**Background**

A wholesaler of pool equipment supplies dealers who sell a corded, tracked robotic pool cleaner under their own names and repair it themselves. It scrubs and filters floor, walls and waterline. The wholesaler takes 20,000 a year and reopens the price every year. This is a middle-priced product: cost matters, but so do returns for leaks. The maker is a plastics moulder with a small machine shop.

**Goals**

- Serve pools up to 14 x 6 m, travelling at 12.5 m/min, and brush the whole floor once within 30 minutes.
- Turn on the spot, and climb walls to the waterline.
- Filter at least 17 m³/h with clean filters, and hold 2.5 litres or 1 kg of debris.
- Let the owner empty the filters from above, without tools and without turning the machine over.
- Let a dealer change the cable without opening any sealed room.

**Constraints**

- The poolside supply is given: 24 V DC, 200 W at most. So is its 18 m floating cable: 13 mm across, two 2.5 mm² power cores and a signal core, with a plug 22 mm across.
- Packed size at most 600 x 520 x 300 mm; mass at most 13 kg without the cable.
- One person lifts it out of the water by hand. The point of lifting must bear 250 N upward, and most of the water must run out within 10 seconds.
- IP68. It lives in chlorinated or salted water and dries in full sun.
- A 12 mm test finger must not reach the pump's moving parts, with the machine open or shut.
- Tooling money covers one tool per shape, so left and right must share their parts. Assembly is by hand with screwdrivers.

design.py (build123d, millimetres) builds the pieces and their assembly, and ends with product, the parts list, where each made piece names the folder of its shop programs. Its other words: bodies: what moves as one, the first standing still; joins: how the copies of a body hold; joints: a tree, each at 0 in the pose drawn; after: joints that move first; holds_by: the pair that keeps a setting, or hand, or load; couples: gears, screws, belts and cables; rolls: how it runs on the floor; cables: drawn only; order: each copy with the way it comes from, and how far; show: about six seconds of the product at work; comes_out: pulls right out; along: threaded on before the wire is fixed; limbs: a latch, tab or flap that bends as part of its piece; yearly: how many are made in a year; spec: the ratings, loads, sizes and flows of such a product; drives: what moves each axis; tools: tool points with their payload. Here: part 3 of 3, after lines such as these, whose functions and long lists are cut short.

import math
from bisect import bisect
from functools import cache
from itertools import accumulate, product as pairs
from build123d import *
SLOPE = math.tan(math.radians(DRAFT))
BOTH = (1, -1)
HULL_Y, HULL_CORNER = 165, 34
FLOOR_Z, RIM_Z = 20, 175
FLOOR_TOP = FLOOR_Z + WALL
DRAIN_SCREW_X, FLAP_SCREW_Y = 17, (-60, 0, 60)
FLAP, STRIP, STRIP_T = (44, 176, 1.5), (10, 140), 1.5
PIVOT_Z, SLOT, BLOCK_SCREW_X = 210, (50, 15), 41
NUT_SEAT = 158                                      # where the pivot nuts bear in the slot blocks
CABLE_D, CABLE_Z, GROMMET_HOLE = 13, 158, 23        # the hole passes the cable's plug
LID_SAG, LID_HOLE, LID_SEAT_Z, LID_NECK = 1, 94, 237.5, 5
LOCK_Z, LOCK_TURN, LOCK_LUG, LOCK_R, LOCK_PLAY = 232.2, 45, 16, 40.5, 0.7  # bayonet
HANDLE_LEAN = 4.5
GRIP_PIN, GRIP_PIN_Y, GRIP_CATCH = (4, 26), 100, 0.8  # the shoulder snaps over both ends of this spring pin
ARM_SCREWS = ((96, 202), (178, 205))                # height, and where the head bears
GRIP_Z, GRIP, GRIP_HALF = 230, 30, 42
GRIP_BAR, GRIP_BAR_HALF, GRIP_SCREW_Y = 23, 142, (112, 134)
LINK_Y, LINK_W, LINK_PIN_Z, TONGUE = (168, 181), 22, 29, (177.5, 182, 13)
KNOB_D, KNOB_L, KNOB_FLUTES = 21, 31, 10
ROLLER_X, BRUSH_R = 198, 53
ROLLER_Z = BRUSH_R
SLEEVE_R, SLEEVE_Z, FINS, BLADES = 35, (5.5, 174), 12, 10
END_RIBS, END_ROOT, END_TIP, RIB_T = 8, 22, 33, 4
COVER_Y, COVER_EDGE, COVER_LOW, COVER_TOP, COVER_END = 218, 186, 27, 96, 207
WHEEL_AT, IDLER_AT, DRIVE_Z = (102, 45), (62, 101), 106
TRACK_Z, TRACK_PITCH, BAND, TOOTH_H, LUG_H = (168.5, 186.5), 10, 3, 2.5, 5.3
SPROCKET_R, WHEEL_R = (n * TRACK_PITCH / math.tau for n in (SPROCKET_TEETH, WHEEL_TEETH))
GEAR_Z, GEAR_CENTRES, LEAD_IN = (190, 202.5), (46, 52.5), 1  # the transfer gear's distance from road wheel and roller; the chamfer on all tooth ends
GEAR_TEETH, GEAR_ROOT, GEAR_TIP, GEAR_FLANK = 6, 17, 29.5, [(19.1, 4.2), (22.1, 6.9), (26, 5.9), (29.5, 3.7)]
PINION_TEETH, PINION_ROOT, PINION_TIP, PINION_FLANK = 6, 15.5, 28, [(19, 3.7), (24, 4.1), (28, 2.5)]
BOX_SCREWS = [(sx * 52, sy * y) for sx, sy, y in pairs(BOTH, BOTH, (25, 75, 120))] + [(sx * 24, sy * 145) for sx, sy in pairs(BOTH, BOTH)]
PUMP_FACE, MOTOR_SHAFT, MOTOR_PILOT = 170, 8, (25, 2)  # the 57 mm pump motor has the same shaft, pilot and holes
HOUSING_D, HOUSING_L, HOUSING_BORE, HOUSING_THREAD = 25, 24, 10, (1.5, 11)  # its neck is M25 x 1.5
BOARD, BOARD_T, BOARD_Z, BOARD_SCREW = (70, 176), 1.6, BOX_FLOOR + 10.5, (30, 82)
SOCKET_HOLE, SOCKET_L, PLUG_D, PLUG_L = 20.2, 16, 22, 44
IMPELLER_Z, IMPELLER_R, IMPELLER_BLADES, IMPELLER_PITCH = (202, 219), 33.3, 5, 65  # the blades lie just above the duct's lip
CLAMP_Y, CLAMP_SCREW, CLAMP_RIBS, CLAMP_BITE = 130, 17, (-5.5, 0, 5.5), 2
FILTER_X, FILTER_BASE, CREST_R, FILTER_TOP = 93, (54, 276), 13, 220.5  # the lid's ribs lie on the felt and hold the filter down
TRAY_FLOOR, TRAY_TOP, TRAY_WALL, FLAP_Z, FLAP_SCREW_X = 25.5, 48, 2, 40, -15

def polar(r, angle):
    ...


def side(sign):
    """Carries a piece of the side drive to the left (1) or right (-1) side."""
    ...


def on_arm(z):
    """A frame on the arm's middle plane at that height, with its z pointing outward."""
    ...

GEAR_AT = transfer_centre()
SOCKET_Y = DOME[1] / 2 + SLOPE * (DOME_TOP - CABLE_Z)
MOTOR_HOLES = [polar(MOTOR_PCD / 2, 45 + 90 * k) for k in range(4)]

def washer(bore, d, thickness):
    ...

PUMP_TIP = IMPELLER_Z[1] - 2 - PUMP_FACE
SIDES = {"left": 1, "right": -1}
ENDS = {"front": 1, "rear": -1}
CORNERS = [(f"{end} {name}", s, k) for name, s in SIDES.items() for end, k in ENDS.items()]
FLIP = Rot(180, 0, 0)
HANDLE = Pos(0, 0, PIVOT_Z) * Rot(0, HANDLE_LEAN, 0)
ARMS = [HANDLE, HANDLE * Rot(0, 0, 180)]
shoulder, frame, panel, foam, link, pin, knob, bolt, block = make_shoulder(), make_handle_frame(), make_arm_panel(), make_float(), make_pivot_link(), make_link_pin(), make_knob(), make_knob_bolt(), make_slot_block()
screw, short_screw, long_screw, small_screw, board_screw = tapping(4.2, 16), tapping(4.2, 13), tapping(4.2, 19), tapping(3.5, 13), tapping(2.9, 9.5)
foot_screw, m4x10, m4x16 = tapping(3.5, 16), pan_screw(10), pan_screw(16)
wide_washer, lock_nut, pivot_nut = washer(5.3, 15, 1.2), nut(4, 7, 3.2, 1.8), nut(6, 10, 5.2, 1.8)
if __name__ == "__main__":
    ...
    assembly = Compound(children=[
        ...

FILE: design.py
        *[arm * Pos(-GRIP_PIN[1] / 2, GRIP_PIN_Y, GRIP_Z) * Rot(0, 90, 0) * washer(2.7, *GRIP_PIN) for arm in ARMS],  # Grip pin
        *[arm * Pos(0, y, GRIP_Z - GRIP_BAR / 2 - 2.5) * FLIP * long_screw for arm in ARMS for y in GRIP_SCREW_Y],  # Grip screw
        *[arm * on_arm(z) * Pos(0, 0, y) * FLIP * small_screw for arm in ARMS for z, y in ARM_SCREWS],  # Arm screw
        *[HANDLE * side(s) * link for s in BOTH],  # Pivot link
        *[HANDLE * side(s) * Pos(0, LINK_PIN_Z) * pin for s in BOTH],  # Link pin
        *[HANDLE * side(s) * Pos(0, LINK_PIN_Z, 172.8) * FLIP * foot_screw for s in BOTH],  # Link screw
        *[side(s) * Pos(0, PIVOT_Z) * knob for s in BOTH],  # Knob
        *[side(s) * Pos(0, PIVOT_Z, LINK_Y[1] + KNOB_L - 8) * bolt for s in BOTH],  # Knob bolt
        *[side(s) * Pos(0, PIVOT_Z, NUT_SEAT) * FLIP * pivot_nut for s in BOTH],  # Pivot nut
        *[side(s) * Pos(0, PIVOT_Z) * block for s in BOTH],  # Slot block
        *[side(s) * Pos(k * BLOCK_SCREW_X, PIVOT_Z, HULL_Y) * small_screw for s, k in pairs(BOTH, BOTH)],  # Block screw
    ])


# Product

BLUE, GREY, BLACK, PALE = "#2f8df5 plastic", "#3b3c3e plastic", "#1f2021 plastic", "#e2e2e4 plastic"
STEEL, ACETAL, GLASS_PP = "stainless steel 316", "acetal (POM)", "PP-GF30"
X, Y, Z = [1, 0, 0], [0, 1, 0], [0, 0, 1]
DOWN = [0, 0, -1]


def made(name, material, finish, **more):
    return {name: {"folder": name.lower().replace(" ", "_"), "material": material, "finish": finish, **more}}


def stainless(size, *names):
    return {name: {"bought": size, "finish": "stainless steel"} for name in names}


def thread(male, d, pitch, start, end):
    return {"male": male, "d": d, "pitch": pitch, "from": list(start), "to": list(end)}


def copies(name, first, last=None):
    return [f"{name}-{k}" for k in range(first, (last or first) + 1)]


def put(names, way=None, travel=None, **more):
    step = {"put": [names] if isinstance(names, str) else names, **more}
    return step | ({"from": list(way), "travel": travel} if way else {})


def leaning(y, z):
    """A direction in the handle's plane."""
    x, up = polar(z, 90 - HANDLE_LEAN)
    return list(Vector(x, y, up).normalized())


def hinge(name, x, y, z, axis=Y, **more):
    return {"name": name, "type": "hinge", "on": "hull", "moves": name, "at": [x, y, z], "axis": axis, **more}


def lead(d, colour, *stops):
    return {"d": d, "finish": f"{colour} rubber", "through": [["hull", list(point), list(way)] for point, way in stops]}


def arm_steps(n, s):
    return [put(f"Grip pin-{n}", Plane(HANDLE).x_dir, 30), put(f"Handle frame-{n}", leaning(s, 0), 70), put(f"Pivot link-{n}", leaning(s, 0), 40),
            put(f"Link pin-{n}", leaning(-s, 0), 20), put(f"Float-{n}", leaning(s, 1), 70),
            put(f"Shoulder-{n}", leaning(s, 1), 80), put(f"Arm panel-{n}", leaning(s, 0), 40), put(copies("Grip screw", 2 * n - 1, 2 * n), leaning(0, -1), 50),
            put(copies("Arm screw", 2 * n - 1, 2 * n) + [f"Link screw-{n}"], leaning(-s, 0), 35)]


def motor_group(n, motor, way):
    """The seals are pressed into their housing, which then slips over the motor's shaft."""
    return {"group": f"motor {n}", "steps": [
        put(motor), {"group": f"seals {n}", "steps": [put(f"Seal housing-{n}"), *(put(name, way, 20) for name in copies("Lip seal", 2 * n - 1, 2 * n))]},
        put(f"@seals {n}", way, 50), put(copies("Motor screw", 4 * n - 3, 4 * n), way, 35)]}


def port_steps(n, way):
    return [put(f"Housing seal-{n}", way, 35), put(f"Housing nut-{n}", way, 35)]


def half_roller_group(n, s):
    return {"group": f"half roller {n}", "steps": [put(f"Brush-{n}"), put(f"Roller tube-{n}", (0, s, 0), 175), put(f"End wheel-{n}", (0, s, 0), 25)]}


def filter_group(n):
    return {"group": f"filter {n}", "steps": [
        put(f"Filter tray-{n}"), put(f"Intake flap-{n}", Z, 15), put(f"Flap strip-{n}", Z, 15), put(copies("Flap screw", 3 * n - 2, 3 * n), Z, 25),
        {"group": f"bag {n}", "steps": [put(f"Filter bag-{n}"), *(put(f"Bag end-{2 * n - k}", DOWN, 200) for k in (1, 0))]},
        {"group": f"covered frame {n}", "steps": [put(f"Filter frame-{n}"), put(f"@bag {n}", Z, 200)]}, put(f"@covered frame {n}", Z, 40)]}


def cover_group(n, s):
    two = lambda name: copies(name, 2 * n - 1, 2 * n)
    return {"group": f"cover {n}", "steps": [put(f"Side cover-{n}"), put(f"Outer bush-{n}", (0, -s, 0), 20), *(put(two(name), (0, -s, 0), 35) for name in ("End cap", "Transfer gear", "Gear washer", "Gear screw"))]}


def drive_steps(n, s):
    out = (0, s, 0)
    return [put(f"Inner bush-{n}", out, 15), put(f"Drive shaft-{n}", out, 60), put(f"Track-{n}", out, 45), put(copies("Road wheel", 2 * n - 1, 2 * n), out, 45), put(f"Sprocket-{n}", out, 50),
            put(f"Cross pin-{n}", Z, 20), put(copies("Idler", 2 * n - 1, 2 * n), out, 45)]


def cover_steps(n, s):
    return [cover_group(n, s), put(f"@cover {n}", (0, s, 0), 45), put(copies("Cover screw", 4 * n - 3, 4 * n), (0, s, 0), 35)]


TRACK_SPEED = 12500 / 60
SPROCKET_SPEED = round(math.degrees(TRACK_SPEED / SPROCKET_R))
GEARMOTOR = "DC gear motor 42 mm, 32 W, 49:1, wound for 78 rpm at 21 V, with Hall sensors and plug"
PUMP_MOTOR = "brushless motor 57 mm, 24 V DC 120 W, 2800 rpm, with built-in driver limited to 5 A, speed input and plug"
PLUG_X, PLUG_Z = 27, BOARD_Z + BOARD_T
PLUGS = {"supply": (PLUG_X, -14), "left": (-PLUG_X, 15), "right": (-PLUG_X, -15), "pump": (PLUG_X, 14)}  # all in the open between the gearmotors
LOOP_Z = 78  # the lid's leads lie in loops under the gearmotors, long enough to plug them with the lid beside the box
FOLDED = {"left knob": 360, "right knob": 360, "handle": -90, "outlet ring": LOCK_TURN}

product = {
    "name": "Tracked pool cleaner",
    "yearly": 20000,
    "pieces": {
        **made("Hull", "ABS", BLACK), **made("Lid", "ASA", BLUE),
        **made("Outlet ring", "ASA", GREY), **made("Lock collar", "ASA", GREY),
        **made("Ring top", "PP", GREY), **made("Ring bottom", "PP", GREY),
        **made("Intake flap", "silicone", "grey rubber"), "Drain flap": made("Intake flap", "silicone", "grey rubber")["Intake flap"], **made("Flap strip", STEEL, "stainless steel"),
        **made("Filter tray", "PP", PALE), **made("Filter frame", "PP", PALE), **made("Filter bag", "felt", "white felt"), **made("Bag end", "felt", "white felt"),
        **made("Intake seal", "foam", "black foam"),
        **made("Motor box", GLASS_PP, BLACK), **made("Box lid", GLASS_PP, BLACK),
        **made("Heat plate", "aluminium 5052-H32", "aluminium"),
        **made("Board", "FR4", "green plastic"), **made("Impeller", GLASS_PP, BLACK),
        **made("Duct", "ABS", BLACK), **made("Seal housing", "aluminium 6061-T6", "aluminium", threads=[thread(True, HOUSING_D, HOUSING_THREAD[0], (0, 0, HOUSING_L), (0, 0, HOUSING_L - HOUSING_THREAD[1]))]),
        **made("Carrier", "ABS", BLACK), **made("Drive shaft", STEEL, "stainless steel"), **made("Sprocket", ACETAL, PALE), **made("Track", "TPU", "black rubber"),
        **made("Road wheel", ACETAL, BLACK), **made("Idler", ACETAL, PALE), **made("Transfer gear", ACETAL, PALE), **made("Side cover", "ASA", GREY),
        **made("End cap", ACETAL, "#dcdcec plastic"), **made("Axle", STEEL, "stainless steel"), **made("Spacer", ACETAL, PALE),
        **made("Brush", "TPE", "#19191a plastic"), **made("Roller tube", "ABS", BLACK), **made("End wheel", ACETAL, PALE),
        **made("Handle frame", "ASA", GREY), **made("Shoulder", "ASA", BLUE), **made("Arm panel", "ASA", GREY), **made("Float", "foam", "white foam"),
        **made("Grip", "ASA", GREY), **made("Grip bar", "PVC", "grey plastic"), **made("Pivot link", GLASS_PP, GREY), **made("Link pin", ACETAL, BLUE), **made("Knob", "ASA", BLUE),
        **made("Slot block", ACETAL, PALE),
        **stainless("TAPPING 4.2x16", "Box screw", "Foot screw", "Duct screw", "Carrier screw", "Gear screw", "Cover screw"),
        **stainless("TAPPING 4.2x13", "Clip screw"), **stainless("TAPPING 4.2x19", "Grip screw"), **stainless("TAPPING 3.5x16", "Link screw"),
        **stainless("TAPPING 3.5x13", "Flap screw", "Arm screw", "Block screw"), **stainless("TAPPING 2.9x9.5", "Board screw"),
        **stainless("ISO7045 M4x10", "Motor screw", "Impeller screw"),  # these are bought with a locking patch on the thread
        **stainless("ISO7045 M4x16", "Ring screw"), **stainless("ISO10511 M4", "Ring nut"),
        **stainless("ISO2338 3x18", "Cross pin"), **stainless("ISO4017 M6x55", "Knob bolt"), **stainless("ISO7040 M6", "Pivot nut"),
        "Grip pin": {"bought": "coiled spring pin ISO 8750 4 x 26", "material": STEEL, "finish": "stainless steel"},
        "Gear washer": {"bought": "wide washer DIN 9021 5.3 x 15 x 1.2", "material": STEEL, "finish": "stainless steel"},
        "Cable clip": {"bought": "saddle clip for 13 mm cable", "material": STEEL, "finish": "stainless steel"},
        "Box seal": {"bought": "O-ring 220 x 3", "material": "rubber EPDM", "finish": "black rubber"},
        "Housing seal": {"bought": "O-ring 25 x 2.5", "material": "rubber EPDM", "finish": "black rubber"},
        "Socket seal": {"bought": "flat gasket 20 x 29 x 1.5", "material": "rubber EPDM", "finish": "black rubber"},
        "Lock seal": {"bought": "O-ring 90 x 2, 50 Shore A", "material": "rubber EPDM", "finish": "black rubber"},
        "Lip seal": {"bought": "radial lip seal 8 x 16 x 7 with stainless spring", "material": "rubber NBR", "finish": "black rubber"},
        "Grommet": {"bought": "split cable grommet 13 x 23", "material": "rubber EPDM", "finish": "black rubber"},
        "Inner bush": {"bought": "flanged polymer plain bearing 14 x 16 x 6, for under water", "material": "PPS-GF40", "finish": "grey plastic"},
        "Outer bush": {"bought": "flanged polymer plain bearing 8 x 10 x 10, for under water", "material": "PPS-GF40", "finish": "grey plastic"},
        "Housing nut": {"bought": "collared locknut M25 x 1.5", "material": "PA6-GF30", "finish": "black plastic", "threads": [thread(False, HOUSING_D, HOUSING_THREAD[0], (0, 0, 0), (0, 0, 6))]},
        "Socket": {"bought": "panel socket M20 x 1.5, 3 poles 16 A, IP68", "material": "PA6", "finish": "white plastic",
                   "threads": [thread(True, 20, 1.5, (0, 0, 0), (0, 0, -12)), thread(True, 18, 1, (0, 0, 5), (0, 0, SOCKET_L))]},
        "Plug": {"bought": "cable plug with screw coupling, 3 poles 16 A, IP68, for 10 to 14 mm", "material": "PA6", "finish": "white plastic", "threads": [thread(False, 18, 1, (0, 0, 6), (0, 0, SOCKET_L))]},
        "Socket nut": {"bought": "locknut M20 x 1.5", "material": "PA6", "finish": "white plastic", "threads": [thread(False, 20, 1.5, (0, 0, 0), (0, 0, 5))]},
        "Thermal pad": {"bought": "thermal gap pad 36 x 110 x 5, self-adhesive", "material": "silicone", "finish": "grey rubber", "grams": 50},
        "Desiccant": {"bought": "silica gel sachet 8 g, self-adhesive", "finish": "white plastic", "grams": 8},
        "Gearmotor": {"bought": GEARMOTOR, "finish": "zinc steel", "grams": 730, "threads": [thread(False, 4, 0.7, (x, y, 0), (x, y, -9)) for x, y in MOTOR_HOLES]},
        "Gearmotor shaft": {"bought": GEARMOTOR, "material": STEEL, "finish": "stainless steel"},
        "Pump motor": {"bought": PUMP_MOTOR, "finish": "black paint", "grams": 780, "threads": [thread(False, 4, 0.7, (x, y, 0), (x, y, -9)) for x, y in MOTOR_HOLES]},
        "Pump shaft": {"bought": PUMP_MOTOR, "material": STEEL, "finish": "stainless steel", "threads": [thread(False, 4, 0.7, (0, 0, PUMP_TIP), (0, 0, PUMP_TIP - 11))]},
    },
    "bodies": {
        "hull": ["Hull-1"],
        **{f"{name} drive": [f"{piece}-{n}" for piece in ("Sprocket", "Cross pin", "Drive shaft", "Gearmotor shaft")] for n, name in enumerate(SIDES, 1)},
        **{f"{name} {part}": [f"{piece}-{n}" for piece in pieces] for n, (name, _, _) in enumerate(CORNERS, 1)
           for part, pieces in (("wheel", ["Road wheel"]), ("idler", ["Idler"]), ("gear", ["Transfer gear"]), ("roller", ["Brush", "Roller tube", "End wheel"]))},
        "impeller": ["Impeller-1", "Impeller screw-1", "Pump shaft-1"],
        "handle": ["Grip-1", "Grip bar-1", *copies("Grip screw", 1, 4), *copies("Arm screw", 1, 4),
                   *(c for piece in ("Handle frame", "Shoulder", "Arm panel", "Float", "Pivot link", "Link pin", "Link screw", "Grip pin") for c in copies(piece, 1, 2))],
        **{f"{name} knob": [f"Knob-{n}", f"Knob bolt-{n}"] for n, name in enumerate(SIDES, 1)},
        "outlet ring": ["Outlet ring-1", "Lock collar-1", "Lock seal-1"], "lid": ["Lid-1"],
        **{f"{name} filter": [f"{piece}-{n}" for piece in ("Filter tray", "Filter frame", "Filter bag", "Intake flap", "Flap strip")] + copies("Flap screw", 3 * n - 2, 3 * n) + copies("Bag end", 2 * n - 1, 2 * n)
           for n, name in enumerate(ENDS, 1)},
    },
    "joins": [
        ["Ring top-1", "Ring bottom-1", "weld"], ["Lock collar-1", "Outlet ring-1", "glue"], ["Thermal pad-1", "Heat plate-1", "glue"], ["Desiccant-1", "Board-1", "glue"],
        *([f"Lip seal-{n}", f"Seal housing-{(n + 1) // 2}", "press"] for n in range(1, 7)),
        *([f"Intake seal-{n}", "Hull-1", "glue"] for n in (1, 2)), *([f"Bag end-{n}", f"Filter bag-{(n + 1) // 2}", "sew"] for n in range(1, 5)),
        *([f"{a}-{n}", f"{b}-{n}", "snap"] for a, b in (("Filter bag", "Filter frame"), ("Filter frame", "Filter tray"), ("Shoulder", "Grip pin")) for n in (1, 2)),
        *([f"Grip pin-{n}", "Grip bar-1", "press"] for n in (1, 2)),
        # End wheels, end caps and bolt heads are light push fits: shoulders trap them, and ribs or flats carry their torque
        *([f"{a}-{n}", f"{b}-{n}", "press"] for a, b in (("Brush", "Roller tube"), ("End wheel", "Roller tube")) for n in range(1, 5)),
        *([f"End cap-{n}", f"Side cover-{(n + 1) // 2}", "press"] for n in range(1, 5)),
        *([f"{a}-{n}", f"{b}-{n}", "press"] for a, b in (("Knob bolt", "Knob"), ("Cross pin", "Drive shaft"), ("Inner bush", "Carrier"), ("Outer bush", "Side cover")) for n in (1, 2)),
    ],
    "joints": [
        *(hinge(f"{name} drive", 0, s * TRACK_Z[0], DRIVE_Z) for name, s in SIDES.items()),
        *(hinge(f"{name} {part}", k * x, s * y, z) for name, s, k in CORNERS
          for part, (x, z), y in (("wheel", WHEEL_AT, TRACK_Z[1]), ("idler", IDLER_AT, TRACK_Z[1]), ("gear", GEAR_AT, GEAR_Z[1]), ("roller", (ROLLER_X, ROLLER_Z), SLEEVE_Z[1] / 2))),
        hinge("impeller", 0, 0, IMPELLER_Z[0], Z),
        *({"name": f"{name} knob", "type": "screw", "on": "hull", "moves": f"{name} knob", "at": [0, s * LINK_Y[1], PIVOT_Z], "axis": [0, s, 0], "pitch": 1,
           "range": [0, 14 * 360], "comes_out": True} for name, s in SIDES.items()),
        # Each bolt also slides 18 either way in its slot; moving one skews the handle by 3 degrees, as its arms give
        hinge("handle", 0, 0, PIVOT_Z, range=[-92, 83], after={"left knob": 360, "right knob": 360}, holds_by=["Pivot link-2", "Slot block-2"]),
        # With the handle up, the lid also comes off: a little upward, then out between the arms
        {"name": "lid", "type": "slide", "on": "hull", "moves": "lid", "at": [0, 0, RIM_Z], "axis": Z, "range": [0, 260], "after": FOLDED, "comes_out": True, "holds_by": "hand"},
        hinge("outlet ring", 0, 0, LID_SEAT_Z, Z, on="lid", range=[0, LOCK_TURN], holds_by=["Lock seal-1", "Lid-1"]),
        *({"name": f"{name} filter", "type": "slide", "on": "hull", "moves": f"{name} filter", "at": [k * FILTER_X, 0, FLOOR_TOP], "axis": Z, "range": [0, 200],
           "after": FOLDED | {"lid": 260}, "comes_out": True, "holds_by": "hand"} for name, k in ENDS.items()),
    ],
    "couples": [couple for n, (name, s, _) in enumerate(CORNERS, 1) for m, drive in [((n + 1) // 2, name.split()[1] + " drive")] for couple in (
        {"follows": f"{name} wheel", "drive": drive, "between": [f"Road wheel-{n}", f"Sprocket-{m}"], "belt": f"Track-{m}"},
        {"follows": f"{name} idler", "drive": drive, "between": [f"Idler-{n}", f"Sprocket-{m}"], "belt": f"Track-{m}", "crossed": True},
        {"follows": f"{name} gear", "drive": f"{name} wheel", "ratio": -PINION_TEETH / GEAR_TEETH, "between": [f"Transfer gear-{n}", f"Road wheel-{n}"]},
        {"follows": f"{name} roller", "drive": f"{name} gear", "ratio": -GEAR_TEETH / END_RIBS, "between": [f"End wheel-{n}", f"Transfer gear-{n}"]})],
    "limbs": [{"name": f"{name} {flap.lower()}", "of": f"{flap} flap-{n}", "box": [[STRIP[0] + 1 - FLAP[0] / 2, -FLAP[1], -1], [FLAP[0], FLAP[1], 3]],
               "at": [k * (x + STRIP[0] / 2 + 1), 0, z + up * FLAP[2]], "axis": [0, -k * up, 0], "range": [0, most]} for n, (name, k) in enumerate(ENDS.items(), 1)
              for flap, x, z, up, most in (("Intake", FILTER_X + FLAP_SCREW_X, FLAP_Z, 1, 60), ("Drain", DRAIN_SCREW_X, FLOOR_Z, -1, 30))],
    "rolls": {"along": X, "wheels": [[f"{end} left roller", f"Brush-{n}"] for n, end in enumerate(ENDS, 1)], "driven_by": "rear left roller"},
    "drives": [
        *({"joint": f"{name} drive", "by": [f"Gearmotor-{n}", f"Gearmotor shaft-{n}"], "rated": 2.2, "peak": 4.4, "speed": SPROCKET_SPEED, "brake": False} for n, name in enumerate(SIDES, 1)),
        {"joint": "impeller", "by": ["Pump motor-1", "Pump shaft-1"], "rated": 0.35, "peak": 0.8, "speed": 2800 * 6, "brake": False}],
    "tools": [{"on": "Hull-1", "at": [0, 0, FLAP_Z], "payload_kg": 1}],
    # 24 V DC, 8.3 A at most, comes from the poolside box, which trips on overload and whose power button is the only stop: floating cable (2 x 2.5 mm2 and a signal core), plug, socket, J1.
    # Pump motor: 5 A at most, held by its own driver, so that it has its peak torque only as it starts; 6.3 A fuse, MOSFET, shunt with its amplifier and speed wire with its clamp diode, on J4 (10 A). The shunt also shows when it runs in air.
    # Left and right gearmotor: one DRV8871 bridge each, 1.5 A rated and limited to 2.9 A (4.4 N m), behind a slow 4 A fuse and a shunt; J2 and J3 (10 A) also take the encoders.
    # Rated, all take 8.1 A; cable and bridge then leave the gearmotors 21 V, and with more volts the controller holds them to 78 rpm by their encoders.
    # The board stops the drives when their shunt shows 3.1 A. The controller then slows the pump (to 2.4 A with both at their limit), only then lets them have as much more, and ends a stall after 2 s.
    # 5 V, 60 mA, comes from the board's regulator, for the controller, both shunts' amplifiers, the thermistor that stops a hot unit and both Hall encoders; 3.3 V for the three-axis accelerometer that tells floor from wall.
    "cables": [
        lead(CABLE_D, "#2f8df5", ((0, 6 - SOCKET_Y - PLUG_L, CABLE_Z), (0, -1, 0)), ((0, -CLAMP_Y, CABLE_Z), (0, -1, 0)), ((0, -COVER_Y - 8, CABLE_Z), (0, -1, 0)),
             ((-12, -COVER_Y - 85, CABLE_Z - 26), (-0.25, -1, -0.6))),
        *(lead(2.6, colour, ((2, 10 - SOCKET_Y, CABLE_Z + 3 * k), Y), ((18, -43 - 2.5 * k, CABLE_Z - 10 + 3 * k), (1, 0, -0.8)), ((31, -38 - 4 * k, 118), DOWN),
               ((31, -66, LOOP_Z + 3 * k), (0, -1, 0)), ((14, -104, LOOP_Z + 3 * k), (-1, 0, 0)), ((0, -40, LOOP_Z + 3 * k), Y),
               ((PLUG_X - 12, PLUGS["supply"][1] - 5 * k, 96), X), ((PLUG_X, PLUGS["supply"][1] - 5 * k, PLUG_Z), DOWN))
          for colour, k in (("red", 1), ("black", 0), ("yellow", -1))),
        *(lead(4, "grey", ((-8, s * 30, DRIVE_Z - 10), (0, -s, -0.3)), ((*PLUGS[name], PLUG_Z + 18), DOWN), ((*PLUGS[name], PLUG_Z), DOWN)) for name, s in SIDES.items()),
        lead(5, "black", ((-6, 4, PUMP_FACE - 66), DOWN), ((-6, 30, LOOP_Z), Y), ((-6, 86, LOOP_Z), Y), ((12, 104, LOOP_Z), X), ((30, 86, LOOP_Z), (0, -1, 0)),
             ((30, 56, LOOP_Z + 2), (0, -1, 0.2)), ((PLUG_X + 1, PLUGS["pump"][1] + 16, 96), (0, -1, 0)), ((*PLUGS["pump"], PLUG_Z), DOWN)),
    ],
    "order": [
        put("Hull-1"), put(copies("Intake seal", 1, 2), Z, 30),
        put(copies("Drain flap", 1, 2), DOWN, 20), put(copies("Flap strip", 3, 4), DOWN, 20), put(copies("Flap screw", 7, 12), DOWN, 25),
        *(step for n, s in enumerate(BOTH, 1) for step in (put(f"Carrier-{n}", (0, s, 0), 30), put(copies("Carrier screw", 4 * n - 3, 4 * n), (0, -s, 0), 25))),
        {"group": "motor unit", "steps": [
            put("Motor box-1"),
            *(put(name, Z, 110) for name in ("Heat plate-1", "Thermal pad-1", "Board-1", copies("Board screw", 1, 4), "Desiccant-1")),
            *(step for n, s in enumerate(BOTH, 1) for step in (motor_group(n, [f"Gearmotor-{n}", f"Gearmotor shaft-{n}"], (0, s, 0)),
                                                               put(f"@motor {n}", path=[[0, -32 * s, 0], [0, 0, 100]]), *port_steps(n, (0, s, 0)))),
            put("Box seal-1", Z, 15),
            {"group": "pump", "steps": [
                put("Box lid-1"), {"group": "socket", "steps": [put("Socket-1"), put("Socket seal-1", (0, 1, -SLOPE), 15)]},
                put("@socket", (0, -1, SLOPE), 15), put("Socket nut-1", path=[[0, 9, -9 * SLOPE], [0, 0, -60]]),
                motor_group(3, ["Pump motor-1", "Pump shaft-1"], Z), put("@motor 3", DOWN, 90), *port_steps(3, Z),
                put("Impeller-1", Z, 30), put("Impeller screw-1", Z, 20), put("Duct-1", Z, 30), put(copies("Duct screw", 1, 4), Z, 60)]},
            put("@pump", Z, 60), put(copies("Box screw", 1, len(BOX_SCREWS)), Z, 30)]},
        put("@motor unit", Z, 220), put(copies("Foot screw", 1, 4), DOWN, 25),
        put("Plug-1", path=[[0, -12, 12 * SLOPE], [0, 0, 90]]), put("Grommet-1", (0, -1, 0), 20), put("Cable clip-1", Z, 80), put(copies("Clip screw", 1, 2), Z, 80),
        {"group": "ring", "steps": [put("Ring bottom-1"), put("Ring top-1", Z, 20)]},
        put("@ring", Z, 90), put(copies("Ring screw", 1, 4), Z, 60),
        *(put([f"Ring nut-{n}", f"Ring nut-{n + 2}"], path=[[0, 0, -16], [0, 70 * s, 0]]) for n, s in enumerate(BOTH, 1)),
        *drive_steps(1, 1), *cover_steps(1, 1),
        put(copies("Axle", 1, 2), (0, -1, 0), 440),
        *(step for n in (1, 2) for step in (half_roller_group(n, 1), put(f"@half roller {n}", (0, -1, 0), 430))),
        put(copies("Spacer", 1, 2), (0, -1, 0), 230),
        *(step for n in (3, 4) for step in (half_roller_group(n, -1), put(f"@half roller {n}", (0, -1, 0), 220))),
        *drive_steps(2, -1), *cover_steps(2, -1),
        *(step for n, s in enumerate(BOTH, 1) for step in (put(f"Slot block-{n}", (0, -s, 0), 15), put(copies("Block screw", 2 * n - 1, 2 * n), (0, s, 0), 20), put(f"Pivot nut-{n}", (0, -s, 0), 15))),
        {"group": "handle", "steps": [put("Grip bar-1"), put("Grip-1", Y, 250), *arm_steps(1, 1), *arm_steps(2, -1)]},
        put("@handle", Z, 60),
        *(step for n, s in enumerate(BOTH, 1) for step in ({"group": f"knob {n}", "steps": [put(f"Knob-{n}"), put(f"Knob bolt-{n}", (0, s, 0), 65)]}, put(f"@knob {n}", (0, s, 0), 45))),
        *(step for n in (1, 2) for step in (filter_group(n), put(f"@filter {n}", Z, 200))),
        # Collar and outlet ring are bonded through the lid on the bench; the lid is then laid on, and the ring alone is turned
        put("Lock collar-1", Z, 20, turn={"at": [0, 0, LOCK_Z], "axis": Z, "angle": LOCK_TURN}), put("Lid-1", path=[[0, 0, 80], [380, 0, 0]]),
        {"group": "outlet", "steps": [put("Outlet ring-1"), put("Lock seal-1", DOWN, 12)]}, put("@outlet", Z, 30),
    ],
    "show": [
        {"move": {"impeller": 1440, "front intake": 45, "rear intake": 45}, "seconds": 0.8},
        {"move": {"left drive": 720, "right drive": 720, "impeller": 4320}, "seconds": 1.6, "steady": True},
        {"move": {"left drive": 0, "right drive": 0, "impeller": 7200}, "seconds": 1.6, "steady": True},
        {"move": {"left knob": 360, "right knob": 360, "front intake": 0, "rear intake": 0}, "seconds": 0.4},
        {"move": {"handle": -90}, "seconds": 1}, {"move": {"handle": 0}, "seconds": 1}, {"move": {"left knob": 0, "right knob": 0}, "seconds": 0.4},
    ],
    # Trim: the flotation ring lifts 1.2 kg, the motor unit's room 2.1 and both shoulders' domes 0.3; all else floods and weighs 4.1 kg in water. That leaves 0.5 kg, which the pump's hold on a wall can still carry up.
    "spec": {"grams": 13800 - 2100, "volts": 24, "watts": 200, "ip": 68,
             "loads": [{"on": "Grip-1", "newtons": 250, "way": Z}]},
}
